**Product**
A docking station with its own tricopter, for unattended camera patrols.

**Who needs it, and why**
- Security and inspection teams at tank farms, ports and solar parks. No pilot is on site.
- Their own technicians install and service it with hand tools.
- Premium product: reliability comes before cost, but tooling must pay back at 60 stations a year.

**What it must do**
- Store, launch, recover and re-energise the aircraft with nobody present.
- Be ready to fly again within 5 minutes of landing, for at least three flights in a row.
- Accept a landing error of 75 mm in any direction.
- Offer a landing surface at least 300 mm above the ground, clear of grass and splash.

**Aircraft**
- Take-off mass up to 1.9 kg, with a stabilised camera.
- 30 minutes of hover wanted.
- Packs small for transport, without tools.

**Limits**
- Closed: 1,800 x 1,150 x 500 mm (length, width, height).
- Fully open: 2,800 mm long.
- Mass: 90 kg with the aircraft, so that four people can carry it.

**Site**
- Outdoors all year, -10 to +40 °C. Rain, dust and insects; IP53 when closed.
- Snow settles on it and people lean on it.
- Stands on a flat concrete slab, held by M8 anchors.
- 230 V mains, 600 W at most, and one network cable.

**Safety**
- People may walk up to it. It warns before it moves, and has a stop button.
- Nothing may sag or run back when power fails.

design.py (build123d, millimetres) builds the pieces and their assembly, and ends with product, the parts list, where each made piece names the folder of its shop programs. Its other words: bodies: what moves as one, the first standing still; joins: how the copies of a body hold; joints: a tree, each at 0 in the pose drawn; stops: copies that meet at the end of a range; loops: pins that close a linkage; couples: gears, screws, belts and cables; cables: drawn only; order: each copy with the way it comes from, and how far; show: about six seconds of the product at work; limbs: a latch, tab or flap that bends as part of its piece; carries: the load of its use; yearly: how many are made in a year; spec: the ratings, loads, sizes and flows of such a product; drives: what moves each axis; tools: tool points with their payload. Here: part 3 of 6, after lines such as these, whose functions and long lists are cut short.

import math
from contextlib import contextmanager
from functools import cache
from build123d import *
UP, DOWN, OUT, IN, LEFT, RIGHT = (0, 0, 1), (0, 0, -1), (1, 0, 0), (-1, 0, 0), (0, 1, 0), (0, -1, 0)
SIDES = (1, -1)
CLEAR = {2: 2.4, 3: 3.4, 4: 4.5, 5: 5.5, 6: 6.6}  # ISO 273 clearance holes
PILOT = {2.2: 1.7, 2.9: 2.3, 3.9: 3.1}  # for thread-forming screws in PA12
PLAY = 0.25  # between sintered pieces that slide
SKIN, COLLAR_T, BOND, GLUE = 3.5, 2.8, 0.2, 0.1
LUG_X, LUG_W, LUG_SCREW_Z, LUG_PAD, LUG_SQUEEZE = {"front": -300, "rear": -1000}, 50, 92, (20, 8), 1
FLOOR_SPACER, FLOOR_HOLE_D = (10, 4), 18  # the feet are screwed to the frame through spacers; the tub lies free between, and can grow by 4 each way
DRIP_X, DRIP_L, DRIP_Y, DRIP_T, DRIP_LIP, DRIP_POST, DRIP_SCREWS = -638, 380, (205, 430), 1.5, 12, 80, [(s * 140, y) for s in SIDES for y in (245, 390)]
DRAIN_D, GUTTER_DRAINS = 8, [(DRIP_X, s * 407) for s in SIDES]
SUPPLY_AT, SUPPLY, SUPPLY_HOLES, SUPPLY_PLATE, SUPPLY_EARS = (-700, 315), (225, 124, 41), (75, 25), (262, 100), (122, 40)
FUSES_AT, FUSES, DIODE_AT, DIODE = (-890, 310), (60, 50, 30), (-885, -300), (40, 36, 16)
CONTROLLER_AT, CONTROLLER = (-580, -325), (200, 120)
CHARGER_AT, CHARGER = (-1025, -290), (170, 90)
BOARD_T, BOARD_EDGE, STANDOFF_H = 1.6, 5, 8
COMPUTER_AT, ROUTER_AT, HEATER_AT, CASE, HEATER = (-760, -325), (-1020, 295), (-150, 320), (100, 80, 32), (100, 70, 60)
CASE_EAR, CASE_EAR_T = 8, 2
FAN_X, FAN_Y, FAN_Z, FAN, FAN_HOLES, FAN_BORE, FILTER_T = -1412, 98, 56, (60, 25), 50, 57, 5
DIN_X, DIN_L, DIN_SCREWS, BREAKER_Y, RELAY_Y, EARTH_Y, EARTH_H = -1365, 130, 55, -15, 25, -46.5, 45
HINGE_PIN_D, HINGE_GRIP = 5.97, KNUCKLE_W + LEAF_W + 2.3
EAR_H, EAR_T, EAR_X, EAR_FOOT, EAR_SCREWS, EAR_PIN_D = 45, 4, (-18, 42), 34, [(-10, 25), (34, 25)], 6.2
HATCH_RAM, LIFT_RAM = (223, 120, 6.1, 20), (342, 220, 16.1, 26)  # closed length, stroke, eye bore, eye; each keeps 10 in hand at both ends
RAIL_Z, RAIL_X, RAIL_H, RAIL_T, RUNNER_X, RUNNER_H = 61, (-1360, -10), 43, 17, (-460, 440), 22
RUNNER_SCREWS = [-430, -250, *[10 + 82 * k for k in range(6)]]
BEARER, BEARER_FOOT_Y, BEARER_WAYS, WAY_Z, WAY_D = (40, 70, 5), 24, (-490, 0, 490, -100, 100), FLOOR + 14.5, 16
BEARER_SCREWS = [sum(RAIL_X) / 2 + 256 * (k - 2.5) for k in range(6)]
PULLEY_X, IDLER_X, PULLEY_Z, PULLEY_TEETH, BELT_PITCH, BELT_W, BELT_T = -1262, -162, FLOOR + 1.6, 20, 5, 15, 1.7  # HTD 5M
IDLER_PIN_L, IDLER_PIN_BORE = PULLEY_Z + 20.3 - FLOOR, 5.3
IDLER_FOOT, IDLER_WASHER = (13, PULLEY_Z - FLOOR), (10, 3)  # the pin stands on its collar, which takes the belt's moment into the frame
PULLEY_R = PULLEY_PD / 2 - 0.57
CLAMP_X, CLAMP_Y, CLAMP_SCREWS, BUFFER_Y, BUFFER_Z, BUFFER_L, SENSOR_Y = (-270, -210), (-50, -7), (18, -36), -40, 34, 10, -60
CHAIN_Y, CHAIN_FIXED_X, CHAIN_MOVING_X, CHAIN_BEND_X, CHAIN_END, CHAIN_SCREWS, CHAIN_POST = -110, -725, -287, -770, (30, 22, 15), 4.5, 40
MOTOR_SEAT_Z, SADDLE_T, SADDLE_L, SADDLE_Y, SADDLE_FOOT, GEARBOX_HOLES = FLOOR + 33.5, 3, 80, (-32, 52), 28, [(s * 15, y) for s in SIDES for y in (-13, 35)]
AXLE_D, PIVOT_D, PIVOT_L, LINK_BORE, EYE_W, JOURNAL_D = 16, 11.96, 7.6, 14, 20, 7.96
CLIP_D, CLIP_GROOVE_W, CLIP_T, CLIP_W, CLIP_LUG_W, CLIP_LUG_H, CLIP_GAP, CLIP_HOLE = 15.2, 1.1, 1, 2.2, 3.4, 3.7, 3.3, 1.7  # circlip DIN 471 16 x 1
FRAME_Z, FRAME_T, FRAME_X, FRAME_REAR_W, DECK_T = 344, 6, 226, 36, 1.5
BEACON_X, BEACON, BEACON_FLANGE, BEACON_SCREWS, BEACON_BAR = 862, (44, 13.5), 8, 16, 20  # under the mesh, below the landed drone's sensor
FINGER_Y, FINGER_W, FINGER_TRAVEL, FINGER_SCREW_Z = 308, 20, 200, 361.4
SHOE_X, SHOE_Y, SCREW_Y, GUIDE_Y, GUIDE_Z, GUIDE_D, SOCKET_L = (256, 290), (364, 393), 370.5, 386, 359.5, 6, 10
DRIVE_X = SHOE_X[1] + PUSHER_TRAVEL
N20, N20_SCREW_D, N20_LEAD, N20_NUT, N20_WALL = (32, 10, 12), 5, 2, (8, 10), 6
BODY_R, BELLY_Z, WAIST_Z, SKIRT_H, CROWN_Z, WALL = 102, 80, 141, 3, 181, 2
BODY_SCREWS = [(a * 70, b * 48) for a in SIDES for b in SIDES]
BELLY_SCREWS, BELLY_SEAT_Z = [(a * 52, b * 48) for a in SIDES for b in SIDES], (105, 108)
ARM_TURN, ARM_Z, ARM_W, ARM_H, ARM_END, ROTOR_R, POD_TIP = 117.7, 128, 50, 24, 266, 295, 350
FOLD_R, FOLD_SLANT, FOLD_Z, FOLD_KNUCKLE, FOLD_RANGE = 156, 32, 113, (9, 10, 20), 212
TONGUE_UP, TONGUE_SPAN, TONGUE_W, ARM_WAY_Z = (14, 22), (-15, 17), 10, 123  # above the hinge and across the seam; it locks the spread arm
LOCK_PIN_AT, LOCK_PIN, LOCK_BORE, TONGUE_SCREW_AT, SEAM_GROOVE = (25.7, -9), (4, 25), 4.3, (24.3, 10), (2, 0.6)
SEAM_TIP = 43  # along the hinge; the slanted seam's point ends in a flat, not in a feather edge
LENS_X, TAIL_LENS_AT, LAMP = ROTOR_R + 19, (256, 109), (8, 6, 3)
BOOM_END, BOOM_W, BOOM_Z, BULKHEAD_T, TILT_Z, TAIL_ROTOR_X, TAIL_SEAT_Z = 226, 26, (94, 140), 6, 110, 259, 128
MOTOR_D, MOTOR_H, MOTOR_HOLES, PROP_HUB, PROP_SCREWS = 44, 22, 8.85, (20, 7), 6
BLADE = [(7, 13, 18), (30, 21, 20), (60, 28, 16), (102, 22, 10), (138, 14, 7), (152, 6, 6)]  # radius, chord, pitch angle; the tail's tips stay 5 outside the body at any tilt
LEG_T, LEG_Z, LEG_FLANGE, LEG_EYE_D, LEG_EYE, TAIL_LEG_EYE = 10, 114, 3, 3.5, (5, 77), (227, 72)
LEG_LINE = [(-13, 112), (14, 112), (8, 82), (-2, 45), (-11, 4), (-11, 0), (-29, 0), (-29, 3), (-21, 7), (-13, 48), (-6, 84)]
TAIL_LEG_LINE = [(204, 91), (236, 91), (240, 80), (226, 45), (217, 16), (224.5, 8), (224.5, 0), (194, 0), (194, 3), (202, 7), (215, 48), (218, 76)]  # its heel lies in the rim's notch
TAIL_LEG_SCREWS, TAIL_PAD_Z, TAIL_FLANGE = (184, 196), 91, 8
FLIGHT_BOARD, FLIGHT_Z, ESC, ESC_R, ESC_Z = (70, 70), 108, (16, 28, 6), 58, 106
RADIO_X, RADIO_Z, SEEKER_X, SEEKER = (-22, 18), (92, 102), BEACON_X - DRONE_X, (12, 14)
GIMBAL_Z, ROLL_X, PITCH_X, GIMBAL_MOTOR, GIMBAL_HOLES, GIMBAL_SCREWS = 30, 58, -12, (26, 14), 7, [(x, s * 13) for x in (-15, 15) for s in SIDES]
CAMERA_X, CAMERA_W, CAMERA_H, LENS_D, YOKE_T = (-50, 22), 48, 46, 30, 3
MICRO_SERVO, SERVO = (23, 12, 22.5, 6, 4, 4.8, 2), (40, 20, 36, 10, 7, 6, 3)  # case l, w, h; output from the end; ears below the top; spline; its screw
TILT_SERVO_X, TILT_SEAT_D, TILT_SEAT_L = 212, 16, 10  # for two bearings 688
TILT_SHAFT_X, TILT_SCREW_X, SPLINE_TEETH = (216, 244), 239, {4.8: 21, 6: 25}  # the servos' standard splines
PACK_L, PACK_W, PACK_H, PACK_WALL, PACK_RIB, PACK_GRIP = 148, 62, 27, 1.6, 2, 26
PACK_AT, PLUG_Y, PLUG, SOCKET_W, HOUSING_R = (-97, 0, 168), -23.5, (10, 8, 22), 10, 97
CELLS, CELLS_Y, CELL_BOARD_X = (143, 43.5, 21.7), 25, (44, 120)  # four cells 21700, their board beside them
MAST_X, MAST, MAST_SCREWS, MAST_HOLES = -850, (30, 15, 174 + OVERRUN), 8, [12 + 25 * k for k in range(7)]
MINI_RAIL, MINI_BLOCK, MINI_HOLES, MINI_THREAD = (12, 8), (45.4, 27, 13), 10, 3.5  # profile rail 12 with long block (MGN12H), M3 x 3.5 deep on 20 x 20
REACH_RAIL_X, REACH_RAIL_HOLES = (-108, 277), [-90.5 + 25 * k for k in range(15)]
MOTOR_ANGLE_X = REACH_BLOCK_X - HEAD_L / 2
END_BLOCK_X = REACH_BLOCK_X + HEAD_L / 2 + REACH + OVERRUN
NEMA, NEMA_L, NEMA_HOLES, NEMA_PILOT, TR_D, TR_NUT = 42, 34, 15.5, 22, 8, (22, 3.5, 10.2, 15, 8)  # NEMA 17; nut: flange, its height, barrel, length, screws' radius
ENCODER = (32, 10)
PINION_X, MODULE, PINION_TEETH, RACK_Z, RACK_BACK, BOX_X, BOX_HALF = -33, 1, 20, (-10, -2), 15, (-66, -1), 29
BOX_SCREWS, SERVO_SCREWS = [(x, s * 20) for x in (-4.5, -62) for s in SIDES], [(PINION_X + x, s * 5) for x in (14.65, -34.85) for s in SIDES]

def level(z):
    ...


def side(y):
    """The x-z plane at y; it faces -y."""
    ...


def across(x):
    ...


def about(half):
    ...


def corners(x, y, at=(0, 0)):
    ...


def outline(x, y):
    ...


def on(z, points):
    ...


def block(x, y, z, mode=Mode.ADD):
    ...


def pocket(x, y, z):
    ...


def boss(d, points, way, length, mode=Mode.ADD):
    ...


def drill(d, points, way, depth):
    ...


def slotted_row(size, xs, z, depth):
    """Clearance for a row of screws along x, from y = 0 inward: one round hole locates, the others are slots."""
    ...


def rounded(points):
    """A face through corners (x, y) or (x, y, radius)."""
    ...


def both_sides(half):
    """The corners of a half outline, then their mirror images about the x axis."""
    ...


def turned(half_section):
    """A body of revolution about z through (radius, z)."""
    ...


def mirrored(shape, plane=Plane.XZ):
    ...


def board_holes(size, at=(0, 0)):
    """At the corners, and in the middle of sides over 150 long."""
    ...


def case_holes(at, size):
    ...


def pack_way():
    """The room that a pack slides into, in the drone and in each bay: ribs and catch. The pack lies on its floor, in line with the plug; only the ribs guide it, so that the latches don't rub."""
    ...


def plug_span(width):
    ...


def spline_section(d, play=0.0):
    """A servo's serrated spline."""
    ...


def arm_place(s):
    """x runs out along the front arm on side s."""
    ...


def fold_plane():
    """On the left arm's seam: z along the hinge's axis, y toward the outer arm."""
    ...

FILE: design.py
@cache
def arm_bar(start, end, depth=0.0):
    with BuildPart(mode=Mode.PRIVATE) as bar:
        with BuildSketch(across(start)):
            with Locations((0, ARM_Z)):
                Ellipse(ARM_W / 2 - depth, ARM_H / 2 - depth, rotation=0)
        extrude(amount=end - start)
    return bar.part


def beyond_seam(s, gap=0.0):
    """All that lies on the outer arm's (1) or the root's (-1) side of the seam, by more than gap."""
    return fold_plane() * Pos(-50, s * (200 + gap) - 200, -350) * Solid.make_box(100, 400, 700)


def knuckles(s, own, other):
    """An arm half's hinge eyes along the seam, and room for the other half's."""
    d, plane = FOLD_KNUCKLE[0], fold_plane()
    for a, b in other:
        add(plane * Pos(0, 0, (a + b) / 2) * Cylinder(d / 2 + 0.3, b - a, mode=Mode.PRIVATE), mode=Mode.SUBTRACT)
    for a, b in own:
        with BuildSketch(plane.offset(a), mode=Mode.PRIVATE) as eye:
            Circle(d / 2)
            add(rounded([(0, s * 0.3), (0, s * d / 2), (7, s * 9), (7, s * 0.3)]))
        extrude(eye.sketch, amount=b - a, dir=plane.z_dir)
    drill(3.2, [plane.offset(-30).origin], plane.z_dir, 60)
    drill(5, [plane.from_local_coords((ARM_Z - FOLD_Z, 0, -s * 17))], plane.y_dir * s, 12)  # lets the powder out
    drill(6, [(FOLD_R - 30, 0, ARM_WAY_Z)], OUT, 60)  # for the motor's leads


def at_seam(up, span, width):
    """A block above the hinge, from span[0] to span[1] across the seam."""
    return fold_plane() * Pos(up[0], span[0], -width / 2) * Solid.make_box(up[1] - up[0], span[1] - span[0], width)


def over_seam(at):
    return [fold_plane().from_local_coords((*at, 0))]


def arm_half(s):
    """The outer arm (1) or its root (-1): hollow, but solid round the tongue, with a groove along the seam."""
    width, depth = SEAM_GROOVE
    groove = at_seam((TONGUE_UP[0] - 5, 40), about(width), 200) - arm_bar(70, ARM_END, depth)
    with BuildPart(mode=Mode.PRIVATE) as half:
        add(arm_bar(70, ARM_END) & beyond_seam(1, 0.05) if s > 0 else arm_bar(70, ARM_END) - beyond_seam(1, -0.05))
        add((arm_bar(70, ARM_END, WALL) & beyond_seam(s, 5)) - at_seam((0, 40), about(TONGUE_SPAN[1] + 3), TONGUE_W + 7), mode=Mode.SUBTRACT)
        add(groove, mode=Mode.SUBTRACT)
        add(fold_plane() * Pos(ARM_Z - FOLD_Z, 0, -s * (SEAM_TIP + 5)) * Box(ARM_H, 10, 10, mode=Mode.PRIVATE), mode=Mode.SUBTRACT)
    return half.part


def eye_spans():
    _, inner, outer = FOLD_KNUCKLE
    return [(-outer, -inner), (inner, outer)], [(-inner, inner)]


@cache
def arm_root():
    with BuildPart(mode=Mode.PRIVATE) as root:
        add(arm_half(-1))
        knuckles(-1, *eye_spans())
        add(at_seam((TONGUE_UP[0] - PLAY, TONGUE_UP[1] + PLAY), (TONGUE_SPAN[0] - 2 * PLAY, 1), TONGUE_W + 2 * PLAY), mode=Mode.SUBTRACT)
        drill(LOCK_BORE, over_seam(LOCK_PIN_AT), DOWN, LOCK_PIN[1])
        drill(7.6, over_seam(LOCK_PIN_AT), UP, 5)
    return root.part


@cache
def make_left_arm():
    with BuildPart() as arm:
        add(arm_half(1))
        knuckles(1, *eye_spans()[::-1])
        add(at_seam((TONGUE_UP[0] - 0.1, TONGUE_UP[1] + 0.1), (-1, TONGUE_SPAN[1]), TONGUE_W + 0.3), mode=Mode.SUBTRACT)
        drill(PILOT[2.9], over_seam(TONGUE_SCREW_AT), DOWN, 18)
        drill(3.1, over_seam(TONGUE_SCREW_AT), DOWN, 4)
        drill(6, over_seam(TONGUE_SCREW_AT), UP, 5)
    return arm.part


@cache
def make_lock_tongue():
    """Screwed into the outer arm; it swings into the root, where a pin goes through it. About the hinge's axis."""
    (low, high), (tip, end) = TONGUE_UP, TONGUE_SPAN
    with BuildPart() as tongue:
        with BuildSketch():
            add(rounded(outline(TONGUE_UP, (tip, 0))))
            Circle(high, mode=Mode.INTERSECT)
            add(rounded(outline(TONGUE_UP, (0, end))))
        extrude(amount=TONGUE_W / 2, both=True)
        drill(LOCK_BORE, [(low, LOCK_PIN_AT[1], 0)], OUT, high - low)
        drill(3.1, [(low, TONGUE_SCREW_AT[1], 0)], OUT, high - low)
    return tongue.part


@cache
def make_right_arm():
    return mirrored(make_left_arm())


@cache
def pod_body():
    with BuildPart(mode=Mode.PRIVATE) as body:
        for x, f, dip in ((ARM_END, 1, 0), (ROTOR_R, 1, 0), (ROTOR_R + 25, 0.9, 0), (POD_TIP - 12, 0.62, 1), (POD_TIP - 3, 0.33, 2), (POD_TIP, 0.12, 2)):
            with BuildSketch(across(x)):
                with Locations((0, ARM_Z - dip)):
                    Ellipse(f * ARM_W / 2, f * ARM_H / 2)
        loft()
    return body.part


def lens_room(gap):
    return (LENS_X + gap, POD_TIP + 1), about(ARM_W), (LEG_Z, ARM_Z - 4 - gap)


def lamp_places():
    """The lamps' seats in a front pod and in the tail pod."""
    return (LENS_X + 8, 0, ARM_Z - 4 + LAMP[2]), (TAIL_LENS_AT[0] + 8, 0, TAIL_LENS_AT[1] + LAMP[2])


def lamp_pocket(x, y, z):
    pocket((x - LAMP[0] / 2 - 0.2, x + LAMP[0] / 2 + 0.2), about(LAMP[1] / 2 + 0.2), (z - LAMP[2], z))


@cache
def make_motor_pod():
    lamp = lamp_places()[0]
    with BuildPart() as pod:
        add(pod_body())
        add(arm_bar(ARM_END - 12, ARM_END, WALL + 0.1))
        boss(34, [(ROTOR_R, 0, LEG_Z)], UP, WAIST_Z - LEG_Z)
        drill(CLEAR[3], on(LEG_Z, corners(MOTOR_HOLES, MOTOR_HOLES, (ROTOR_R, 0))), UP, 30)
        drill(10, [(ARM_END - 12, 0, ARM_Z)], OUT, lamp[0] - LAMP[0] / 2 - ARM_END + 12)  # for the leads
        drill(10, [(ROTOR_R, 0, ARM_Z)], UP, 20)
        pocket(*lens_room(0))
        lamp_pocket(*lamp)
    return pod.part


@cache
def make_front_lens():
    with BuildPart() as lens:
        add(pod_body())
        block(*lens_room(GLUE), Mode.INTERSECT)
    return lens.part


@cache
def make_front_leg():
    """About the motor's axis."""
    with BuildPart() as leg:
        with BuildSketch(Plane.XZ):
            add(rounded([(x + 5, z, 1) if z < LEG_Z - 3 else (x + 2, z) for x, z in LEG_LINE]))
        extrude(amount=LEG_T / 2, both=True)
        boss(34, [(0, 0, LEG_Z)], DOWN, LEG_FLANGE)
        drill(CLEAR[3], on(LEG_Z, corners(MOTOR_HOLES, MOTOR_HOLES)), DOWN, LEG_FLANGE)
        drill(LEG_EYE_D, [(LEG_EYE[0], -LEG_T / 2, LEG_EYE[1])], LEFT, LEG_T)
    return leg.part


@cache
def make_tail_leg():
    with BuildPart() as leg:
        with BuildSketch(Plane.XZ):
            add(rounded([(x, z, 1) for x, z in TAIL_LEG_LINE]))
        extrude(amount=LEG_T / 2, both=True)
        block((TAIL_LEG_SCREWS[0] - 5, BOOM_END), about(LEG_T / 2 + 2), (TAIL_PAD_Z - TAIL_FLANGE, TAIL_PAD_Z))
        drill(CLEAR[3], [(x, 0, TAIL_PAD_Z) for x in TAIL_LEG_SCREWS], DOWN, TAIL_FLANGE)
        drill(LEG_EYE_D, [(TAIL_LEG_EYE[0], -LEG_T / 2, TAIL_LEG_EYE[1])], LEFT, LEG_T)
    return leg.part


def belly(depth):
    with BuildPart(mode=Mode.PRIVATE) as part:
        with BuildSketch(Plane.XZ):
            with Locations((0, WAIST_Z)):
                Ellipse(BODY_R - depth, WAIST_Z - BELLY_Z - 1 - depth)
                Rectangle(BODY_R + 1, 100, align=(Align.MIN, Align.MAX), mode=Mode.INTERSECT)
        revolve(axis=Axis.Z)
    return Rot(0, 0, 90) * part.part


def boom_section(depth=0.0):
    return rounded([(x, y, 9 - depth) for x, y in outline(about(BOOM_W / 2 - depth), (BOOM_Z[0] + depth, BOOM_Z[1] - depth))])


def esc_places():
    return [Rot(0, 0, turn) * Pos(ESC_R, 0, ESC_Z) for turn in (ARM_TURN, -ARM_TURN, 0)]

def bulkhead_screws():
    return [(BOOM_END - 6, s * BOOM_W / 2, TILT_Z + 18) for s in SIDES]


@cache
def make_fuselage():
    left = arm_place(1) * arm_root()
    with BuildPart() as fittings:
        boss(8, on(WAIST_Z, BODY_SCREWS), DOWN, 50)
        boss(7, on(FLIGHT_Z, board_holes(FLIGHT_BOARD)), DOWN, 50)
        boss(10, on(BELLY_SEAT_Z[1], BELLY_SCREWS), DOWN, 30)
        boss(7, on(BELLY_Z, GIMBAL_SCREWS), UP, RADIO_Z[0] - BELLY_Z)
        with Locations(*esc_places()):
            Box(ESC[0] - 4, ESC[1] - 8, 30, align=(Align.CENTER, Align.CENTER, Align.MAX))
    with BuildPart() as body:
        add(belly(0))
        add([left, mirrored(left)])
        extrude(across(55) * boom_section(), amount=BOOM_END - 55)
        boss(56, [(0, 0, BELLY_Z)], UP, 6)
        with BuildSketch(Plane.XZ):  # chin
            add(rounded([(-92, 116), (-85, 90, 3), (-40, 88), (-40, 116)]))
        extrude(amount=17, both=True)
        block((TAIL_LEG_SCREWS[0] - 5, BOOM_END), about(LEG_T / 2 + 2), (TAIL_PAD_Z, BOOM_Z[0] + 2))
        add(belly(WALL) - fittings.part, mode=Mode.SUBTRACT)
        extrude(across(72) * boom_section(WALL), amount=BOOM_END - 72, mode=Mode.SUBTRACT)
        for s in SIDES:
            add(arm_place(s) * arm_bar(70, 110, WALL + 1), mode=Mode.SUBTRACT)
        pocket((-95, -72), about(13.1), (95, 107.1))  # lidar
        drill(5, [(-75, 0, 102)], OUT, 16)
        drill(5, [(92, 0, BOOM_Z[0])], UP, WALL)
        boss(SEEKER[0] + 4, [(SEEKER_X, 0, BOOM_Z[0] + 1)], UP, 7)
        drill(SEEKER[0] + 0.2, [(SEEKER_X, 0, BOOM_Z[0])], UP, 8)
        drill(6, [(24, 0, BELLY_Z)], UP, 10)
        drill(CLEAR[3], on(BELLY_SEAT_Z[1], BELLY_SCREWS), DOWN, 5)
        drill(6.4, on(BELLY_SEAT_Z[0], BELLY_SCREWS), DOWN, 20)
        drill(PILOT[2.9], on(WAIST_Z, BODY_SCREWS), DOWN, 10)
        drill(PILOT[2.9], on(FLIGHT_Z, board_holes(FLIGHT_BOARD)), DOWN, 10)
        drill(PILOT[2.9], on(BELLY_Z, GIMBAL_SCREWS), UP, 10)
        boss(8, [(x, 0, BOOM_Z[0]) for x in TAIL_LEG_SCREWS], UP, 6)
        drill(PILOT[2.9], [(x, 0, TAIL_PAD_Z) for x in TAIL_LEG_SCREWS], UP, 10)
        for p in bulkhead_screws():
            drill(CLEAR[2], [p], (0, -p[1], 0), WALL)
    return body.part


def dome(depth):
    rise = CROWN_Z - WAIST_Z - SKIRT_H
    r = (BODY_R ** 2 + rise ** 2) / (2 * rise)
    with BuildPart(mode=Mode.PRIVATE) as part:
        with BuildSketch(Plane.XZ):
            with Locations((0, CROWN_Z - r)):
                Circle(r - depth)
            with Locations((0, WAIST_Z)):
                Rectangle(BODY_R - depth, 60, align=Align.MIN, mode=Mode.INTERSECT)
        revolve(axis=Axis.Z)
    return Rot(0, 0, 90) * part.part


def pack_floor():
    return PACK_AT[2] - PACK_H / 2


def mast_head_screws():
    return [(PACK_AT[0] + PACK_L + 5, y) for y in (-10, 22)]


@cache
def make_canopy():
    floor, half, end = pack_floor(), PACK_W / 2 + 5.5, PACK_AT[0] + PACK_L
    with BuildPart() as solid:
        block(about(BODY_R), about(half), (floor - WALL, CROWN_Z + 1))
        boss(10, on(WAIST_Z, BODY_SCREWS), UP, 40)
        boss(7, on(WAIST_Z, BELLY_SCREWS), UP, 40)
    with BuildPart() as canopy:
        add(dome(0))
        add(dome(WALL) - solid.part, mode=Mode.SUBTRACT)
        with Locations(PACK_AT):
            add(pack_way(), mode=Mode.SUBTRACT)
        pocket((end, BODY_R), about(PACK_W / 2 + 2 * PLAY), (floor, CROWN_Z + 1))
        drill(CLEAR[3], on(WAIST_Z, BODY_SCREWS), UP, 5)
        drill(6.2, on(WAIST_Z + 5, BODY_SCREWS), UP, 30)
        drill(CLEAR[2], on(floor, mast_head_screws()), DOWN, WALL)
        boss(7, on(BELLY_SEAT_Z[1], BELLY_SCREWS), UP, WAIST_Z - BELLY_SEAT_Z[1])
        drill(PILOT[2.9], on(BELLY_SEAT_Z[1], BELLY_SCREWS), UP, 9)
        drill(12, [(end + 22, 0, floor)], DOWN, WALL)
        pocket((end + 18, end + 30), plug_span(11), (floor - WALL, floor))  # for the pack's two leads
    return canopy.part


@cache
def make_receiver_housing():
    x, floor, top, z = PACK_AT[0] + PACK_L + 0.1, pack_floor(), PACK_AT[2] + PACK_H / 2, PACK_AT[2]
    with BuildPart() as seat:
        add(dome(-PLAY))
        block(about(BODY_R), about(BODY_R), (WAIST_Z, floor), Mode.INTERSECT)
    with BuildPart() as housing:
        with BuildSketch(level(top)):
            Circle(HOUSING_R)
            add(rounded(outline((x, BODY_R), about(PACK_W / 2))), mode=Mode.INTERSECT)
        extrude(amount=WAIST_Z + SKIRT_H - top)
        chamfer(housing.edges().group_by(Axis.Z)[-1], 0.8)
        add(seat.part, mode=Mode.SUBTRACT)
        with BuildSketch(level(floor)):
            Circle(HOUSING_R - 9)
            add(rounded(outline((x + PLUG[0] + 1.5, BODY_R), about(PACK_W / 2 - WALL))), mode=Mode.INTERSECT)
        extrude(amount=top - WALL - floor, mode=Mode.SUBTRACT)
        pocket((x, x + PLUG[0] - 0.1), plug_span(PLUG[1] + 0.2), (z - PLUG[2] / 2 - 0.1, z + PLUG[2] / 2 + 0.1))
        pocket((x + PLUG[0] - 0.1, x + PLUG[0] + 2), plug_span(10), (z - 7, z + 9))  # for its leads
        drill(PILOT[2.2], on(floor, mast_head_screws()), UP, 9)
    return housing.part


def tilt_servo_screws():
    length, end = MICRO_SERVO[0], MICRO_SERVO[3]
    return [TILT_Z - end - 2.5, TILT_Z - end + length + 2.5]


@cache
def make_bulkhead():
    """Plugs the boom, and carries the tilt servo and the two bearings."""
    ears, front = TILT_SERVO_X - MICRO_SERVO[4], BOOM_END + BULKHEAD_T
    with BuildPart() as bulkhead:
        extrude(across(ears) * boom_section(WALL + 0.15), amount=BOOM_END - ears)
        extrude(across(BOOM_END) * boom_section(), amount=BULKHEAD_T)
        pocket((ears, TILT_SERVO_X + 4), about(MICRO_SERVO[1] / 2 + 0.3), (TILT_Z - MICRO_SERVO[3] - 0.2, TILT_Z - MICRO_SERVO[3] + MICRO_SERVO[0] + 0.2))
        drill(13.5, [(TILT_SERVO_X, 0, TILT_Z)], OUT, 30)
        drill(TILT_SEAT_D, [(front, 0, TILT_Z)], IN, TILT_SEAT_L)  # reamed; it ends in the drill's cone
        with Locations(Location(Plane((front - TILT_SEAT_L, 0, TILT_Z), z_dir=IN))):
            Cone(TILT_SEAT_D / 2, 0, 0.3 * TILT_SEAT_D, align=(Align.CENTER, Align.CENTER, Align.MIN), mode=Mode.SUBTRACT)
        drill(5, [(ears, 5.5, BOOM_Z[1] - 7)], OUT, 40)  # for the motor's leads
        drill(PILOT[2.2], [(ears, 0, z) for z in tilt_servo_screws()], OUT, 8)
        for p in bulkhead_screws():
            drill(PILOT[2.2], [p], (0, -p[1], 0), 8)
    return bulkhead.part


def tail_pod_body():
    x = BOOM_END + BULKHEAD_T
    with BuildPart(mode=Mode.PRIVATE) as body:
        with BuildSketch(Plane.XZ):
            add(rounded([(x + 1, 98), (x + 48, 98, 13), (x + 48, 114), (x + 8, 114, 2), (x + 8, TAIL_SEAT_Z - 4), (x + 1, TAIL_SEAT_Z - 4)]))
        extrude(amount=BOOM_W / 2, both=True)
    return body.part


def tail_lens_room(gap):
    x, z = TAIL_LENS_AT
    return (x + gap, x + 40), about(BOOM_W), (TAIL_PAD_Z, z - gap)


@cache
def make_tail_pod():
    x, end, lamp = BOOM_END + BULKHEAD_T, TILT_SHAFT_X[1], lamp_places()[1]
    with BuildPart() as pod:
        add(tail_pod_body())
        with BuildSketch(level(TAIL_SEAT_Z)):
            add(rounded(both_sides([(x + 1, BOOM_W / 2), (TAIL_ROTOR_X + 16, 17, 12)])))
        extrude(amount=-4)
        boss(14, [(x + 1, 0, TILT_Z)], OUT, end + 1 - x)
        boss(10.4, [(x, 0, TILT_Z)], OUT, 1)
        drill(JOURNAL_D + 0.1, [(x, 0, TILT_Z)], OUT, end + 0.3 - x)
        drill(CLEAR[3], [(TILT_SCREW_X, 7, TILT_Z)], RIGHT, 13)  # a screw goes across through the shaft
        drill(6, [(TILT_SCREW_X, 7, TILT_Z)], LEFT, BOOM_W / 2)
        spots = corners(MOTOR_HOLES, MOTOR_HOLES, (TAIL_ROTOR_X, 0))
        drill(CLEAR[3], on(TAIL_SEAT_Z, spots), DOWN, 4)
        drill(6, on(TAIL_SEAT_Z - 4, spots), DOWN, 30)
        drill(10, [(TAIL_ROTOR_X, 0, TAIL_SEAT_Z)], DOWN, 4)
        pocket(*tail_lens_room(0))
        lamp_pocket(*lamp)
        drill(3, [lamp], UP, 3)
    return pod.part


@cache
def make_tail_lens():
    with BuildPart() as lens:
        add(tail_pod_body())
        block(*tail_lens_room(GLUE), Mode.INTERSECT)
    return lens.part


@cache
def make_gimbal_arm():
    with BuildPart() as arm:
        with BuildSketch(level(BELLY_Z)):
            RectangleRounded(56, 40, 8)
        extrude(amount=-3)
        with BuildSketch(Plane.XZ):
            add(rounded([(26, BELLY_Z), (34, BELLY_Z, 3), (ROLL_X + 4, 58, 6), (ROLL_X + 4, GIMBAL_Z), (ROLL_X, GIMBAL_Z), (ROLL_X, 55, 4), (30, BELLY_Z - 3), (26, BELLY_Z - 3)]))
        extrude(amount=8, both=True)
        boss(GIMBAL_MOTOR[0], [(ROLL_X, 0, GIMBAL_Z)], OUT, 4)
        drill(CLEAR[3], on(BELLY_Z, GIMBAL_SCREWS), DOWN, 3)
        drill(6, [(24, 0, BELLY_Z)], DOWN, 3)
        drill(CLEAR[2], [(ROLL_X, s * GIMBAL_HOLES, GIMBAL_Z) for s in SIDES], OUT, 4)
        drill(5, [(ROLL_X, 0, GIMBAL_Z)], OUT, 4)
    return arm.part


def yoke_faces():
    return ROLL_X - GIMBAL_MOTOR[1], CAMERA_W / 2 + GIMBAL_MOTOR[1]


@cache
def make_gimbal_yoke():
    (x, y), t = yoke_faces(), YOKE_T
    with BuildPart() as yoke:
        with BuildSketch(level(GIMBAL_Z - 8)):
            add(rounded([(x, 0), (x, y + t, 16), (PITCH_X, y + t), (PITCH_X, y), (x - t, y, 16 - t), (x - t, 0)]))
        extrude(amount=16)
        boss(GIMBAL_MOTOR[0], [(x, 0, GIMBAL_Z)], IN, t)
        boss(GIMBAL_MOTOR[0], [(PITCH_X, y, GIMBAL_Z)], LEFT, t)
        drill(CLEAR[2], [(x, 0, GIMBAL_Z + s * GIMBAL_HOLES) for s in SIDES], IN, t)
        drill(CLEAR[2], [(PITCH_X + s * GIMBAL_HOLES, y, GIMBAL_Z) for s in SIDES], LEFT, t)
        drill(5, [(x, 0, GIMBAL_Z)], IN, t)
        drill(5, [(PITCH_X, y, GIMBAL_Z)], LEFT, t)
    return yoke.part


def camera_section(depth):
    half = CAMERA_H / 2 - depth
    return rounded([(x, z, 8 - depth) for x, z in outline((CAMERA_X[0] + depth, CAMERA_X[1] - depth), (GIMBAL_Z - half, GIMBAL_Z + half))])


@cache
def make_camera_housing():
    half = CAMERA_W / 2
    with BuildPart() as housing:
        extrude(side(half) * camera_section(0), amount=CAMERA_W - WALL)
        extrude(side(half - WALL) * camera_section(WALL), amount=CAMERA_W, mode=Mode.SUBTRACT)
        drill(LENS_D - 6, [(CAMERA_X[0], 0, GIMBAL_Z)], OUT, WALL + 1)
        drill(CLEAR[2], [(PITCH_X, half, GIMBAL_Z + s * GIMBAL_HOLES) for s in SIDES], RIGHT, WALL)
        drill(5, [(PITCH_X, half, GIMBAL_Z)], RIGHT, WALL)
    return housing.part


@cache
def make_camera_lid():
    with BuildPart() as lid:
        extrude(side(WALL - CAMERA_W / 2) * camera_section(0), amount=WALL)
        chamfer(lid.edges().group_by(Axis.Y)[0], 1)
        extrude(side(WALL - CAMERA_W / 2) * (camera_section(WALL + 0.15) - camera_section(WALL + 1.5)), amount=-2)
    return lid.part


# Circuit boards, bare

def board(size):
    with BuildPart() as pcb:
        with BuildSketch():
            Rectangle(*size)
        extrude(amount=BOARD_T)
        drill(3.2, on(0, board_holes(size)), UP, BOARD_T)
    return pcb.part


@cache
def make_controller_board():
    return board(CONTROLLER)


@cache
def make_charger_board():
    return board(CHARGER)


@cache
def make_flight_board():
    return board(FLIGHT_BOARD)


# Bought parts, drawn to their outer sizes

def keyed(head, key, top, depth):
    with BuildPart() as screw:
        add(turned(head))
        with BuildSketch(level(top)):
            RegularPolygon(key / 2, 6, major_radius=False)
        extrude(amount=-depth, mode=Mode.SUBTRACT)
    return screw.part


def shank(d, length):
    return [(0, -length), (0.38 * d, -length), (d / 2, 0.12 * d - length)]


@cache
def make_cap_screw(d, length):  # ISO 4762
    r, key = {2: (1.9, 1.5), 3: (2.75, 2.5), 4: (3.5, 3), 5: (4.25, 4)}[d]
    return keyed([*shank(d, length), (d / 2, 0), (r, 0), (r, 0.9 * d), (r - 0.1 * d, d), (0, d)], key, d, 0.55 * d)


@cache
def make_button_screw(d, length):  # ISO 7380
    r, h, key = 0.95 * d, 0.55 * d, {3: 2, 4: 2.5, 5: 3}[d]
    return keyed([*shank(d, length), (d / 2, 0), (r, 0), (r, 0.15 * h), (0.8 * r, 0.62 * h), (0.45 * r, h), (0, h)], key, h, 0.6 * h)


@cache
def make_countersunk_screw(d, length):  # ISO 10642
    return keyed([*shank(d, length), (d / 2, -0.62 * d), (1.12 * d, 0), (0, 0)], {3: 2, 4: 2.5, 5: 3}[d], 0, 0.38 * d)


@cache
def make_tapping_screw(d, length):
    r, h = 0.95 * d, 0.83 * d
    return keyed([(0, -length), (0.1 * d, -length), (d / 2, 0.8 * d - length), (d / 2, 0), (r, 0), (r, 0.55 * h), (0.65 * r, h), (0, h)], 0.6 * d, h, h / 2)


@cache
def make_set_screw():  # ISO 4026 M4 x 6
    return keyed([*shank(4, 6), (2, 0), (0, 0)], 2, 0, 2)


def hexagon(flats, height):
    with BuildSketch(mode=Mode.PRIVATE) as face:
        RegularPolygon(flats / 2, 6, major_radius=False)
    return extrude(face.sketch, amount=height, mode=Mode.PRIVATE)


@cache
def make_hexagon_screw(d, length):  # ISO 4017
    with BuildPart() as screw:
        add([hexagon(1.6 * d, 0.7 * d), turned([*shank(d, length), (d / 2, 0), (0, 0)])])
    return screw.part


@cache
def make_rest_nut():  # ISO 4032 M5
    with BuildPart() as nut:
        add(hexagon(8, 4.7))
        drill(5, [(0, 0, 0)], UP, 4.7)
    return nut.part


def ring(bore, outside, low, high):
    return turned([(bore / 2, low), (outside / 2, low), (outside / 2, high), (bore / 2, high)])


@cache
def make_lock_nut():  # ISO 10511 M3
    with BuildPart() as nut:
        with BuildSketch():
            RegularPolygon(2.75, 6, major_radius=False)
        extrude(amount=2.8)
        boss(5.2, [(0, 0, 0)], UP, 3.9)
        drill(3, [(0, 0, 0)], UP, 4)
    return nut.part


@cache
def make_washer():
    return ring(IDLER_PIN_BORE, IDLER_WASHER[0], 0, IDLER_WASHER[1])


@cache
def make_keeper_washer():  # ISO 7089 M4
    return ring(4.3, 9, 0, 0.8)


@cache
def make_floor_spacer():
    return ring(5.3, FLOOR_SPACER[0], 0, FLOOR_SPACER[1])


@cache
def make_floor_ring():  # as pressed
    return ring(FLOOR_SPACER[0], FLOOR_HOLE_D, 0, FLOOR_SPACER[1])


@cache
def make_lug_pad():
    return ring(CLEAR[4], LUG_PAD[0], 0, LUG_PAD[1])


@cache
def make_drain_valve():
    """Its lip snaps in above the floor."""
    r = DRAIN_D / 2
    return turned([(0, -2), (r + 1, -2), (r + 3, 0), (r, 0), (r, SKIN), (r + 0.8, SKIN), (r - 0.2, SKIN + 1), (r - 1.2, SKIN + 1), (r - 1.2, 0), (0, 0)])


@cache
def make_toothed_washer():  # DIN 6798 A 4.3, pressed flat; it bites through the anodising
    return ring(4.3, 8, 0, 0.5)


@cache
def make_disc_spring():  # as pressed
    return ring(3.2, 8, 0, 0.55)


def grommet(hole, wall, bore):
    r, lip = hole / 2, hole / 2 + 1.4
    return turned([(bore / 2, -1.2), (lip, -1.2), (lip, 0), (r, 0), (r, wall), (lip, wall), (lip, wall + 1.2), (bore / 2, wall + 1.2)])


@cache
def make_bearer_grommet():
    return grommet(WAY_D, BEARER[2], 14)


@cache
def make_tray_grommet():
    return grommet(8, FRAME_T + DECK_T, 6)


@cache
def make_earth_tag():
    with BuildPart() as tag:
        add(ring(4.3, 8, 0, 0.8))
        block((3, 9), about(2), (0, 0.8))
        boss(4.4, [(8, 0, 2.2)], OUT, 9)
    return tag.part


@cache
def make_insert():
    return ring(4, 5, -8, 0)


@cache
def make_axle_clip():
    inner = CLIP_D / 2  # it sits on the groove's floor
    lug_x = CLIP_GAP / 2 + CLIP_LUG_W / 2  # from the middle to a plier hole
    with BuildPart() as ring:
        with BuildSketch() as flat:
            with Locations((0, 0.2 * CLIP_W)):
                Circle(inner + 0.8 * CLIP_W)  # off centre: the ring thins towards its lugs
            with Locations((-lug_x, -0.6 * inner), (lug_x, -0.6 * inner)):
                Rectangle(CLIP_LUG_W, inner + CLIP_LUG_H, align=(Align.CENTER, Align.MAX))
            Circle(inner + CLIP_LUG_H, mode=Mode.INTERSECT)
            Circle(inner, mode=Mode.SUBTRACT)
            Rectangle(CLIP_GAP, inner + 2 * CLIP_LUG_H, align=(Align.CENTER, Align.MAX), mode=Mode.SUBTRACT)
            fillet(flat.vertices(), 0.15 * CLIP_W)
            down = math.sqrt((inner + CLIP_LUG_H - CLIP_HOLE) ** 2 - lug_x**2)
            with Locations((-lug_x, -down), (lug_x, -down)):
                Circle(CLIP_HOLE / 2, mode=Mode.SUBTRACT)  # for the pliers
        extrude(amount=CLIP_T)
    return ring.part


@cache
def make_pin_clip():
    groove, outside, thickness = 4, 9, 0.7  # DIN 6799 4
    with BuildPart() as clip:
        add(ring(groove, outside, 0, thickness))
        with BuildSketch():
            Polygon((0, -0.42 * groove), (0.3 * groove, -0.42 * groove), (outside, -0.7 * outside), (outside, 0.7 * outside), (0.3 * groove, 0.42 * groove), (0, 0.42 * groove), align=None)
        extrude(amount=thickness, mode=Mode.SUBTRACT)
    return clip.part


def grooved_pin(d, grip):
    r = d / 2
    return turned([(0, 2), (5, 2), (5, 0), (r, 0), (r, -grip), (2, -grip), (2, -grip - 0.75), (r, -grip - 0.75), (r, -grip - 2.5), (2.5, -grip - 3), (0, -grip - 3)])


@cache
def make_clevis_pin():
    return grooved_pin(6, EYE_W + 0.2)


@cache
def make_hinge_pin():
    return grooved_pin(HINGE_PIN_D, HINGE_GRIP)


@cache
def make_lock_pin():
    d, length = LOCK_PIN
    return turned([*shank(d, length), (d / 2, 0), (3.5, 0), (3.5, 1.2), (2.7, 2), (0, 2)])


def bush(bore, length, flange):
    r = bore / 2
    return turned([(r, 1 - length), (r + 0.7, 1 - length), (r + 1, 1.6 - length), (r + 1, 0), (flange / 2, 0), (flange / 2, 1), (r, 1)])


@cache
def make_link_bush():
    return bush(12, 7, 20)


@cache
def make_hinge_bush():
    return bush(6.04, 6, 12)


@cache
def make_bearing_inner():  # 688
    return ring(8, 10.6, 0, 5)


@cache
def make_bearing_outer():
    return ring(10.7, 16, 0, 5)


def standoff(d, flats, height):
    with BuildPart() as part:
        add(hexagon(flats, height))
        boss(d, [(0, 0, 0)], DOWN, 5)
        drill(d, [(0, 0, height)], DOWN, 2 * d)
    return part.part


@cache
def make_standoff():
    return standoff(3, 5.5, STANDOFF_H)


@cache
def make_chain_standoff():
    return standoff(3, 5.5, CHAIN_POST)


@cache
def make_pan_standoff():
    return standoff(4, 7, DRIP_POST)


@cache
def make_drag_chain_end():
    length, width, height = CHAIN_END
    with BuildPart() as end:
        block(about(length / 2), about(width / 2), (0, height))
        pocket(about(length / 2), about(8), (2, height))
        drill(CLEAR[3], [(0, s * CHAIN_SCREWS, 0) for s in SIDES], UP, 2)
    return end.part


@cache
def make_buffer():
    return turned([(0, -6), (2, -6), (2, 0), (7.5, 0), (7.5, BUFFER_L - 2), (6, BUFFER_L), (0, BUFFER_L)])


def ball_rows(d, span):
    return [Pos(sum(span) / 2, 6.5, s * (RUNNER_H / 2 + 2)) * Rot(0, 90, 0) * Cylinder(d / 2, span[1] - span[0], mode=Mode.PRIVATE) for s in SIDES]


@cache
def make_slide_rail():
    """About its middle, on the runner's back."""
    half, middle = (RAIL_X[1] - RAIL_X[0]) / 2, sum(RAIL_X) / 2
    with BuildPart() as rail:
        block(about(half), (1.5, RAIL_T), about(RAIL_H / 2))
        pocket(about(half), (0, RAIL_T - 5), about(RUNNER_H / 2 + 3))
        add(ball_rows(6.1, about(half)), mode=Mode.SUBTRACT)
        drill(5, [(x - middle, RAIL_T, 0) for x in BEARER_SCREWS], RIGHT, 5)
        drill(9, [(x - middle, RAIL_T, 0) for x in RUNNER_SCREWS[:2]], RIGHT, 5)
    return rail.part


@cache
def make_slide_runner():
    x = [v - sum(RAIL_X) / 2 for v in RUNNER_X]
    with BuildPart() as runner:
        block(x, (0, RAIL_T - 6), about(RUNNER_H / 2))
        pocket(x, (3, RAIL_T), about(RUNNER_H / 2 - 4))
        add(ball_rows(6, (x[0], RAIL_X[1] - sum(RAIL_X) / 2 - 5)))
        slotted_row(4, [v - sum(RAIL_X) / 2 for v in RUNNER_SCREWS], 0, 3)  # the slide is ordered with these slots
    return runner.part


def pulley(hub):
    with BuildPart() as wheel:
        with BuildSketch():
            Circle(PULLEY_R)
            with PolarLocations(PULLEY_R - 0.6, PULLEY_TEETH):
                Circle(1.55, mode=Mode.SUBTRACT)
        extrude(amount=20)
        boss(36, [(0, 0, 0), (0, 0, 18.5)], UP, 1.5)
        if hub:
            boss(20, [(0, 0, 20)], UP, 8)
            drill(4, [(0, 0, 24)], OUT, 10)
        drill(10 if hub else 8, [(0, 0, 0)], UP, 30)
    return wheel.part


@cache
def make_drive_pulley():
    return pulley(True)


@cache
def make_idler_pulley():
    return pulley(False)


@cache
def make_belt():
    with BuildPart() as belt:
        with BuildSketch():
            SlotCenterToCenter(IDLER_X - PULLEY_X, 2 * (PULLEY_R + BELT_T))
            SlotCenterToCenter(IDLER_X - PULLEY_X, 2 * PULLEY_R, mode=Mode.SUBTRACT)
        extrude(amount=BELT_W)
    return belt.part


@cache
def make_slide_motor():
    """Its face on z = 0, the shaft below."""
    with BuildPart() as motor:
        with BuildSketch():
            add(rounded([(*p, 4) for p in outline(about(21), (-19, 41))]))
        extrude(amount=42)
        boss(40, [(0, 41, 21)], LEFT, 70)
        boss(32, [(0, 111, 21)], LEFT, 14)  # encoder
        drill(4, on(0, GEARBOX_HOLES), UP, 7)
        drill(10.06, [(0, 0, 0)], UP, 30)
    return motor.part


@cache
def make_slide_motor_shaft():
    with BuildPart() as shaft:
        boss(10, [(0, 0, 30)], DOWN, 60)
        pocket((4, 6), about(5), (-30, -3))
    return shaft.part


def ram_cavity(closed, stroke):
    return closed - stroke - 42, closed - 34


def ram_housing(closed, stroke, bore, eye):
    """About its rear pin; the rod points to +x, the motor lies at -y."""
    with BuildPart() as housing:
        with BuildSketch(Plane.XZ):
            add(rounded([(-eye / 2, -eye / 2, eye / 2 - 0.1), (20, -eye / 2), (20, eye / 2), (-eye / 2, eye / 2, eye / 2 - 0.1)]))
        extrude(amount=EYE_W / 2, both=True)
        with BuildSketch(across(20)):
            with Locations((-18.5, 0)):
                SlotCenterToCenter(37, 38)
        extrude(amount=28)
        boss(30, [(48, 0, 0)], OUT, closed - 70)
        boss(36, [(48, -37, 0)], OUT, 66)
        drill(22, [(ram_cavity(closed, stroke)[0], 0, 0)], OUT, stroke + 8)
        drill(16.1, [(closed - 36, 0, 0)], OUT, 20)
        drill(bore, [(0, -EYE_W / 2, 0)], LEFT, EYE_W)
        if bore < 10:
            pocket((-eye, 20), about(EAR_T / 2 + 0.15), about(eye))
    return housing.part


def ram_rod(closed, stroke, bore, eye):
    """About its front pin."""
    tail = ram_cavity(closed, stroke)[0] - closed
    with BuildPart() as rod:
        with BuildSketch(Plane.XZ):
            add(rounded([(-20, -8), (-6, -eye / 2), (eye / 2, -eye / 2, eye / 2 - 0.1), (eye / 2, eye / 2, eye / 2 - 0.1), (-6, eye / 2), (-20, 8)]))
        extrude(amount=EYE_W / 2, both=True)
        boss(16, [(tail, 0, 0)], OUT, -tail - 19)
        boss(21.9, [(tail, 0, 0)], OUT, 8)
        drill(bore, [(0, -EYE_W / 2, 0)], LEFT, EYE_W)
        if bore < 10:
            pocket((-17, eye), about(EAR_T / 2 + 0.15), about(eye))
    return rod.part


@cache
def make_hatch_actuator():
    return ram_housing(*HATCH_RAM)


@cache
def make_hatch_actuator_rod():
    return ram_rod(*HATCH_RAM)


@cache
def make_lift_actuator():
    return ram_housing(*LIFT_RAM)


@cache
def make_lift_actuator_rod():
    return ram_rod(*LIFT_RAM)


def micro_motor():
    """N20 with its encoder; the face on z = 0, the screw toward +z."""
    with BuildPart() as motor:
        block(about(N20[2] / 2), about(N20[1] / 2), (-N20[0], 0))
        drill(3.06, [(0, 0, 0)], DOWN, 8)
    return motor.part


def lead_screw(d, length, journal, depth):
    return turned([(0, -depth), (journal / 2, -depth), (journal / 2, 0.2), (d / 2, 0.2), (d / 2, length - 0.6), (d / 2 - 0.6, length), (0, length)])


PUSHER_SCREW_L = DRIVE_X + N20_WALL - SHOE_X[0] + SOCKET_L - 2
FINGER_SCREW_L = FINGER_TRAVEL + N20_WALL + FINGER_W + 6


@cache
def make_pusher_motor():
    return micro_motor()


@cache
def make_pusher_screw():
    return lead_screw(N20_SCREW_D, PUSHER_SCREW_L, 3, 8)


@cache
def make_pusher_nut():
    return ring(N20_SCREW_D, N20_NUT[0], 0, N20_NUT[1])


@cache
def make_finger_motor():
    return micro_motor()


@cache
def make_finger_screw():
    return lead_screw(N20_SCREW_D, FINGER_SCREW_L, 3, 8)


@cache
def make_finger_nut():
    return ring(N20_SCREW_D, N20_NUT[0], 0, N20_NUT[1])


def stepper():
    with BuildPart() as motor:
        with BuildSketch() as face:
            Rectangle(NEMA, NEMA)
            chamfer(face.vertices(), 4.5)
        extrude(amount=-NEMA_L)
        boss(NEMA_PILOT, [(0, 0, 0)], UP, 2)
        boss(ENCODER[0], [(0, 0, -NEMA_L)], DOWN, ENCODER[1])
        drill(TR_D + 0.06, [(0, 0, 2)], DOWN, 27)
        drill(NEMA_PILOT + 0.3, [(0, 0, -7.9)], DOWN, 14.2)
        drill(3, on(0, corners(NEMA_HOLES, NEMA_HOLES)), DOWN, 5)
    return motor.part


def stepper_screw(length):
    """The lead screw is the motor's shaft, and carries its rotor."""
    with BuildPart() as screw:
        add(lead_screw(TR_D, length, TR_D, 25))
        boss(NEMA_PILOT, [(0, 0, -8)], DOWN, 14)
    return screw.part


def screw_nut():
    """The flange's bearing face on z = 0, the barrel toward +z."""
    flange, t, barrel, length, holes = TR_NUT
    with BuildPart() as nut:
        add(turned([(TR_D / 2, -t), (flange / 2, -t), (flange / 2, 0), (barrel / 2, 0), (barrel / 2, length - t), (TR_D / 2, length - t)]))
        drill(3, [(s * holes, 0, 0) for s in SIDES], DOWN, t)
    return nut.part


REACH_SCREW_L, SELECT_SCREW_L = END_BLOCK_X + 11 - MOTOR_ANGLE_X + 4, 175


@cache
def make_reach_motor():
    return stepper()


@cache
def make_reach_screw():
    return stepper_screw(REACH_SCREW_L)


@cache
def make_reach_nut():
    return screw_nut()


@cache
def make_select_motor():
    return stepper()


@cache
def make_select_screw():
    return stepper_screw(SELECT_SCREW_L)


@cache
def make_select_nut():
    return screw_nut()


def rail_section(play):
    w, h = MINI_RAIL[0] / 2 + play, MINI_RAIL[1] + play
    half = [(w, 0), (w, 3.6), (w - 1, 4.6), (w - 1, 5.4), (w, 6.4), (w, h)]
    return Plane.YZ * rounded(half + [(-y, z) for y, z in half[::-1]])


def profile_rail(span, holes):
    with BuildPart() as rail:
        extrude(Pos(span[0], 0, 0) * rail_section(0), amount=span[1] - span[0], dir=OUT)
        with Locations(*[(x, 0, MINI_RAIL[1]) for x in holes]):
            CounterBoreHole(1.75, 3, 4.5)
    return rail.part


def rail_block():
    length, width, height = MINI_BLOCK
    with BuildPart() as carriage:
        block(about(length / 2), about(width / 2), (3, height))
        extrude(rail_section(0.05), amount=length, both=True, mode=Mode.SUBTRACT)
        drill(3, on(height, corners(MINI_HOLES, MINI_HOLES)), DOWN, MINI_THREAD)
    return carriage.part


@cache
def make_reach_rail():
    return profile_rail(REACH_RAIL_X, REACH_RAIL_HOLES)


@cache
def make_reach_block():
    return rail_block()


@cache
def make_select_rail():
    return profile_rail((2, MAST[2] - 2), MAST_HOLES)


@cache
def make_select_block():
    return rail_block()


def servo_case(size, holes):
    """The case's top on z = 0, the output on the z axis, the long end toward -x."""
    length, width, height, end, ears, spline, _ = size
    with BuildPart() as case:
        block((end - length, end), about(width / 2), (-height, 0))
        reach = 7 if width > 15 else 4.5
        block((end - length - reach, end + reach), about(width / 2 - 1), (-ears - 2.5, -ears))
        boss(2 * spline + 1.5, [(0, 0, 0)], UP, 3.5)
        drill(spline + 0.06, [(0, 0, 3.5)], DOWN, 10)
        drill(3.4 if width > 15 else 2.4, on(-ears, holes), DOWN, 2.5)
    return case.part


def servo_output(size, top):
    with BuildPart() as output:
        boss(size[5], [(0, 0, -6.5)], UP, 10)
        extrude(Pos(0, 0, 3.5) * spline_section(size[5]), amount=top - 3.5)
        drill(size[6], [(0, 0, top)], DOWN, 7)
    return output.part


@cache
def make_gripper_servo():
    return servo_case(SERVO, [(x - PINION_X, y) for x, y in SERVO_SCREWS])


@cache
def make_gripper_servo_output():
    return servo_output(SERVO, 8.3)


@cache
def make_pinion():
    r = MODULE * PINION_TEETH / 2
    base, root, tip = r * math.cos(math.radians(20)), r - 1.25 * MODULE, r + MODULE
    roll = lambda radius: math.tan(a := math.acos(base / radius)) - a
    point = lambda radius, s: Vector(radius, 0).rotate(Axis.Z, s * math.degrees((MODULE * math.pi / 4 - 0.05) / r + roll(r) - roll(max(radius, base))))
    with BuildSketch(mode=Mode.PRIVATE) as tooth:
        with BuildLine():
            for s in SIDES:
                ThreePointArc(point(base, s), point(r, s), point(tip, s))
            Polyline(point(base, 1), point(root - 1, 1), point(root - 1, -1), point(base, -1))
            Line(point(tip, 1), point(tip, -1))
        make_face()
    with BuildPart() as pinion:
        with BuildSketch():
            Circle(root)
            with PolarLocations(0, PINION_TEETH):
                add(tooth.sketch)
        extrude(amount=7.5)
        extrude(Pos(0, 0, 4.5) * spline_section(SERVO[5], 0.03), amount=3, mode=Mode.SUBTRACT)
        drill(CLEAR[3], [(0, 0, 0)], UP, 5)
        drill(6.2, [(0, 0, 0)], UP, 2)
    return pinion.part


@cache
def make_tilt_servo():
    return servo_case(MICRO_SERVO, [(TILT_Z - z, 0) for z in tilt_servo_screws()])


@cache
def make_tilt_servo_output():
    return servo_output(MICRO_SERVO, 8)


@cache
def make_tilt_shaft():
    """Along z from its splined end."""
    start, end = TILT_SHAFT_X
    with BuildPart() as shaft:
        boss(JOURNAL_D, [(0, 0, 0)], UP, end - start)
        extrude(spline_section(MICRO_SERVO[5], 0.03), amount=4, mode=Mode.SUBTRACT)
        drill(CLEAR[2], [(0, 0, 0)], UP, 10)
        drill(4.3, [(0, 0, 10)], UP, end - start)
        drill(3, [(0, -JOURNAL_D / 2, TILT_SCREW_X - start)], LEFT, JOURNAL_D)
    return shaft.part


@cache
def make_rotor_stator():
    with BuildPart() as stator:
        add(turned([(2.03, 0), (16, 0), (19, 4), (19, 5), (8, 5), (8, 7), (19.5, 7), (19.5, 17), (2.03, 17)]))
        drill(3, on(0, corners(MOTOR_HOLES, MOTOR_HOLES)), UP, 5)
    return stator.part


@cache
def make_rotor_bell():
    r = MOTOR_D / 2
    with BuildPart() as bell:
        add(turned([(0, 1), (2, 1), (2, 17), (4, 17), (4, 17.5), (r - 2, 17.5), (r - 2, 5.5), (r, 5.5), (r, MOTOR_H - 3), (r - 4, MOTOR_H), (2, MOTOR_H), (2, MOTOR_H + 4), (0, MOTOR_H + 4)]))
        with BuildSketch(level(MOTOR_H)):
            with PolarLocations(14.5, 6, 30):
                SlotOverall(10, 5, rotation=90)
        extrude(amount=-5, mode=Mode.SUBTRACT)
        drill(3, [(0, s * PROP_SCREWS, MOTOR_H) for s in SIDES], DOWN, 4.5)
    return bell.part

@cache
def make_left_hand_propeller():
    with BuildPart(mode=Mode.PRIVATE) as blade:
        for r, chord, pitch in BLADE:
            with BuildSketch(across(r)):
                with Locations((0, 4.2)):
                    Ellipse(chord / 2, 0.4 + 1.4 * (1 - r / BLADE[-1][0]), rotation=-pitch)
        loft()
    with BuildPart() as propeller:
        boss(PROP_HUB[0], [(0, 0, 0)], UP, PROP_HUB[1])
        with PolarLocations(0, 2):
            add(blade.part)
        drill(4.1, [(0, 0, 0)], UP, 8)
        drill(3.2, [(0, s * PROP_SCREWS, 0) for s in SIDES], UP, 8)
    return propeller.part


@cache
def make_right_hand_propeller():
    return mirrored(make_left_hand_propeller())


@cache
def make_gimbal_stator():
    with BuildPart() as stator:
        add(turned([(3.53, 0), (GIMBAL_MOTOR[0] / 2, 0), (GIMBAL_MOTOR[0] / 2, 4), (10, 4), (10, 10), (3.53, 10)]))
        drill(2, [(s * GIMBAL_HOLES, 0, 0) for s in SIDES], UP, 5)
    return stator.part


@cache
def make_gimbal_rotor():
    r, h = GIMBAL_MOTOR[0] / 2, GIMBAL_MOTOR[1]
    with BuildPart() as rotor:
        add(turned([(2.5, 0.5), (3.5, 0.5), (3.5, 10), (4.5, 10), (4.5, 10.3), (10.5, 10.3), (10.5, 4.4), (r, 4.4), (r, h), (2.5, h)]))
        drill(2, [(0, s * GIMBAL_HOLES, h) for s in SIDES], DOWN, 3.7)
    return rotor.part


def brick(x, y, z, r=1.0):
    with BuildPart() as part:
        with BuildSketch(level(z[0])):
            add(rounded([(*p, r) for p in outline(x, y)]))
        extrude(amount=z[1] - z[0])
    return part.part


@cache
def make_camera_block():
    low = GIMBAL_Z - CAMERA_H / 2 + WALL
    with BuildPart() as camera:
        block((CAMERA_X[0] + 9, CAMERA_X[1] - 9), about(16), (low, GIMBAL_Z + 16))
        boss(LENS_D - 2, [(CAMERA_X[0] + 9, 0, GIMBAL_Z)], IN, 6.5)
    return camera.part


@cache
def make_camera_window():
    return turned([(0, 0), (LENS_D / 2, 0), (LENS_D / 2, 1.2), (LENS_D / 2 - 0.8, 2), (0, 2)])


@cache
def make_speed_controller():
    return brick(about(ESC[0] / 2), about(ESC[1] / 2), (0, ESC[2]))


@cache
def make_lidar():
    return brick((-90, -72), about(13), (95, 107))


@cache
def make_flow_sensor():
    return brick((76, 112), about(10), (BOOM_Z[0] - 6, BOOM_Z[0]), 4)


@cache
def make_satellite_receiver():
    return brick(about(11), about(11), (-8, 0))


@cache
def make_video_radio():
    return brick(RADIO_X, about(20), RADIO_Z, 2)


@cache
def make_beacon_sensor():
    r = SEEKER[0] / 2
    return turned([(0, 1), (r - 2, 1), (r - 2, 0), (r, 0), (r, SEEKER[1]), (0, SEEKER[1])])


@cache
def make_lamp():
    return brick(about(LAMP[0] / 2), about(LAMP[1] / 2), (0.2 - LAMP[2], 0), 0.5)


@cache
def make_cell_block():
    (length, width, height), low = CELLS, PACK_WALL - PACK_H / 2
    with BuildPart() as cells:
        with BuildSketch(across(PACK_WALL + 0.9)):
            with Locations((CELLS_Y - width / 2, low + height / 2)):
                RectangleRounded(width, height, 8)
        extrude(amount=length)
        block(CELL_BOARD_X, (PLUG_Y - 3, CELLS_Y - width + 8), (low, low + height))
    return cells.part


@cache
def make_pack_socket():
    with BuildPart() as socket:
        block((PACK_L - 12, PACK_L), plug_span(SOCKET_W), about(PACK_H / 2 - PACK_WALL))
        pocket((PACK_L - 8, PACK_L), plug_span(3.8), about(8.4))
    return socket.part


@cache
def make_pack_plug():
    with BuildPart() as plug:
        block((PACK_L + 0.1, PACK_L + PLUG[0]), plug_span(PLUG[1]), about(PLUG[2] / 2))
        block((PACK_L - 7, PACK_L + 1), plug_span(3), about(8))
    return plug.part


@cache
def make_power_supply():
    length, width, height = SUPPLY
    with BuildPart() as supply:
        block(about(length / 2), about(width / 2), (0, height))
        pocket((-length / 2, 17 - length / 2), about(width / 2 - 2), (22, height))
        with BuildSketch(level(height)):
            with Locations((40, 0)):
                Circle(30)
                Circle(12, mode=Mode.SUBTRACT)
            with Locations((-45, 0)):
                with GridLocations(8, 0, 8, 1):
                    SlotOverall(90, 3, rotation=90)
        extrude(amount=-2, mode=Mode.SUBTRACT)
        drill(4, on(0, corners(*SUPPLY_HOLES)), UP, 6)
    return supply.part


def flanged_case(size, fins):
    length, width, height = size
    with BuildPart() as case:
        add(brick(about(length / 2), about(width / 2), (0, height), 4))
        add(brick(about(length / 2 + 2 * CASE_EAR), about(width / 4), (0, CASE_EAR_T), 4))
        with Locations((0, 0, height)):
            with GridLocations(0, 8, 1, fins):
                Box(length - 16, 4, 8, mode=Mode.SUBTRACT)
        drill(CLEAR[4], on(0, case_holes((0, 0), size)), UP, CASE_EAR_T)
    return case.part


@cache
def make_computer():
    return flanged_case(CASE, 9)


@cache
def make_router():
    return flanged_case(CASE, 3)


@cache
def make_heater():
    return flanged_case(HEATER, 7)


@cache
def make_fuse_block():
    return flanged_case(FUSES, 3)


@cache
def make_blocking_diode():
    return flanged_case(DIODE, 3)


@cache
def make_fan():
    with BuildPart() as fan:
        add(brick(about(FAN[0] / 2), about(FAN[0] / 2), (0, FAN[1]), 4))
        with BuildSketch():
            Circle(FAN_BORE / 2)
            Circle(14, mode=Mode.SUBTRACT)
            with PolarLocations(21, 7):
                Rectangle(19, 7, rotation=15, mode=Mode.SUBTRACT)
        extrude(amount=FAN[1], mode=Mode.SUBTRACT)
        drill(CLEAR[4], on(0, corners(FAN_HOLES / 2, FAN_HOLES / 2)), UP, FAN[1])
    return fan.part


@cache
def make_air_filter():
    with BuildPart() as mat:
        with BuildSketch():
            RectangleRounded(FAN[0], FAN[0], 4)
        extrude(amount=FILTER_T)
        drill(CLEAR[4], on(0, corners(FAN_HOLES / 2, FAN_HOLES / 2)), UP, FILTER_T)
    return mat.part


@cache
def make_din_rail():  # EN 60715, 35 x 7.5
    half = [(12.5, 1), (12.5, 7.5), (17.5, 7.5), (17.5, 6.5), (13.5, 6.5), (13.5, 0)]
    with BuildPart() as rail:
        with BuildSketch(Plane.XZ):
            add(rounded(half + [(-x, z) for x, z in half[::-1]]))
        extrude(amount=DIN_L / 2, both=True)
        drill(CLEAR[4], [(0, s * DIN_SCREWS, 0) for s in SIDES], UP, 1)
    return rail.part


def din_module(width, top=((42, 3), (42, 50), (22, 50), (22, 72))):
    half = [(17.5, 7.5), (17.5, 6.5), (16.9, 6.5), (17.6, 3), *top]
    with BuildPart() as module:
        with BuildSketch(Plane.XZ):
            add(rounded(half + [(-x, z) for x, z in half[::-1]]))
        extrude(amount=width / 2, both=True)
    return module.part


@cache
def make_breaker():
    return din_module(54)


@cache
def make_safety_relay():
    return din_module(22.5)


@cache
def make_earth_terminal():
    return din_module(8, ((36, 3), (36, EARTH_H)))


@cache
def make_cable_gland():
    with BuildPart() as gland:
        add(turned([(4.5, -10), (10, -10), (10, 0), (11.5, 0), (11.5, 14), (8, 19), (4.5, 19)]))
        with BuildSketch():
            RegularPolygon(12, 6, major_radius=False)
            Circle(4.5, mode=Mode.SUBTRACT)
        extrude(amount=5)
    return gland.part


def panel_nut(d):
    with BuildPart() as nut:
        with BuildSketch():
            RegularPolygon(d / 2 + 3, 6, major_radius=False)
            Circle(d / 2, mode=Mode.SUBTRACT)
        extrude(amount=5)
    return nut.part


@cache
def make_gland_nut():
    return panel_nut(20)


@cache
def make_stop_button():
    return turned([(0, -34), (7, -34), (7, -12), (8, -12), (8, 0), (10, 0), (10, 6), (6, 6), (6, 10), (15, 10), (15, 14), (9, 19), (0, 19)])


@cache
def make_stop_button_nut():
    return panel_nut(16)


@cache
def make_end_sensor():
    with BuildPart() as sensor:
        block(about(14), about(6), (0, 10))
        drill(CLEAR[3], [(s * 9, 0, 0) for s in SIDES], UP, 10)
    return sensor.part


@cache
def make_beacon():
    """About its flange's upper face."""
    r, top = BEACON[0] / 2, BEACON[1] - BEACON_FLANGE
    with BuildPart() as beacon:
        add(turned([(0, -BEACON_FLANGE), (r, -BEACON_FLANGE), (r, 0), (11, 0), (9, top), (0, top)]))
        drill(3, [(0, s * BEACON_SCREWS, 0) for s in SIDES], DOWN, 6)
    return beacon.part
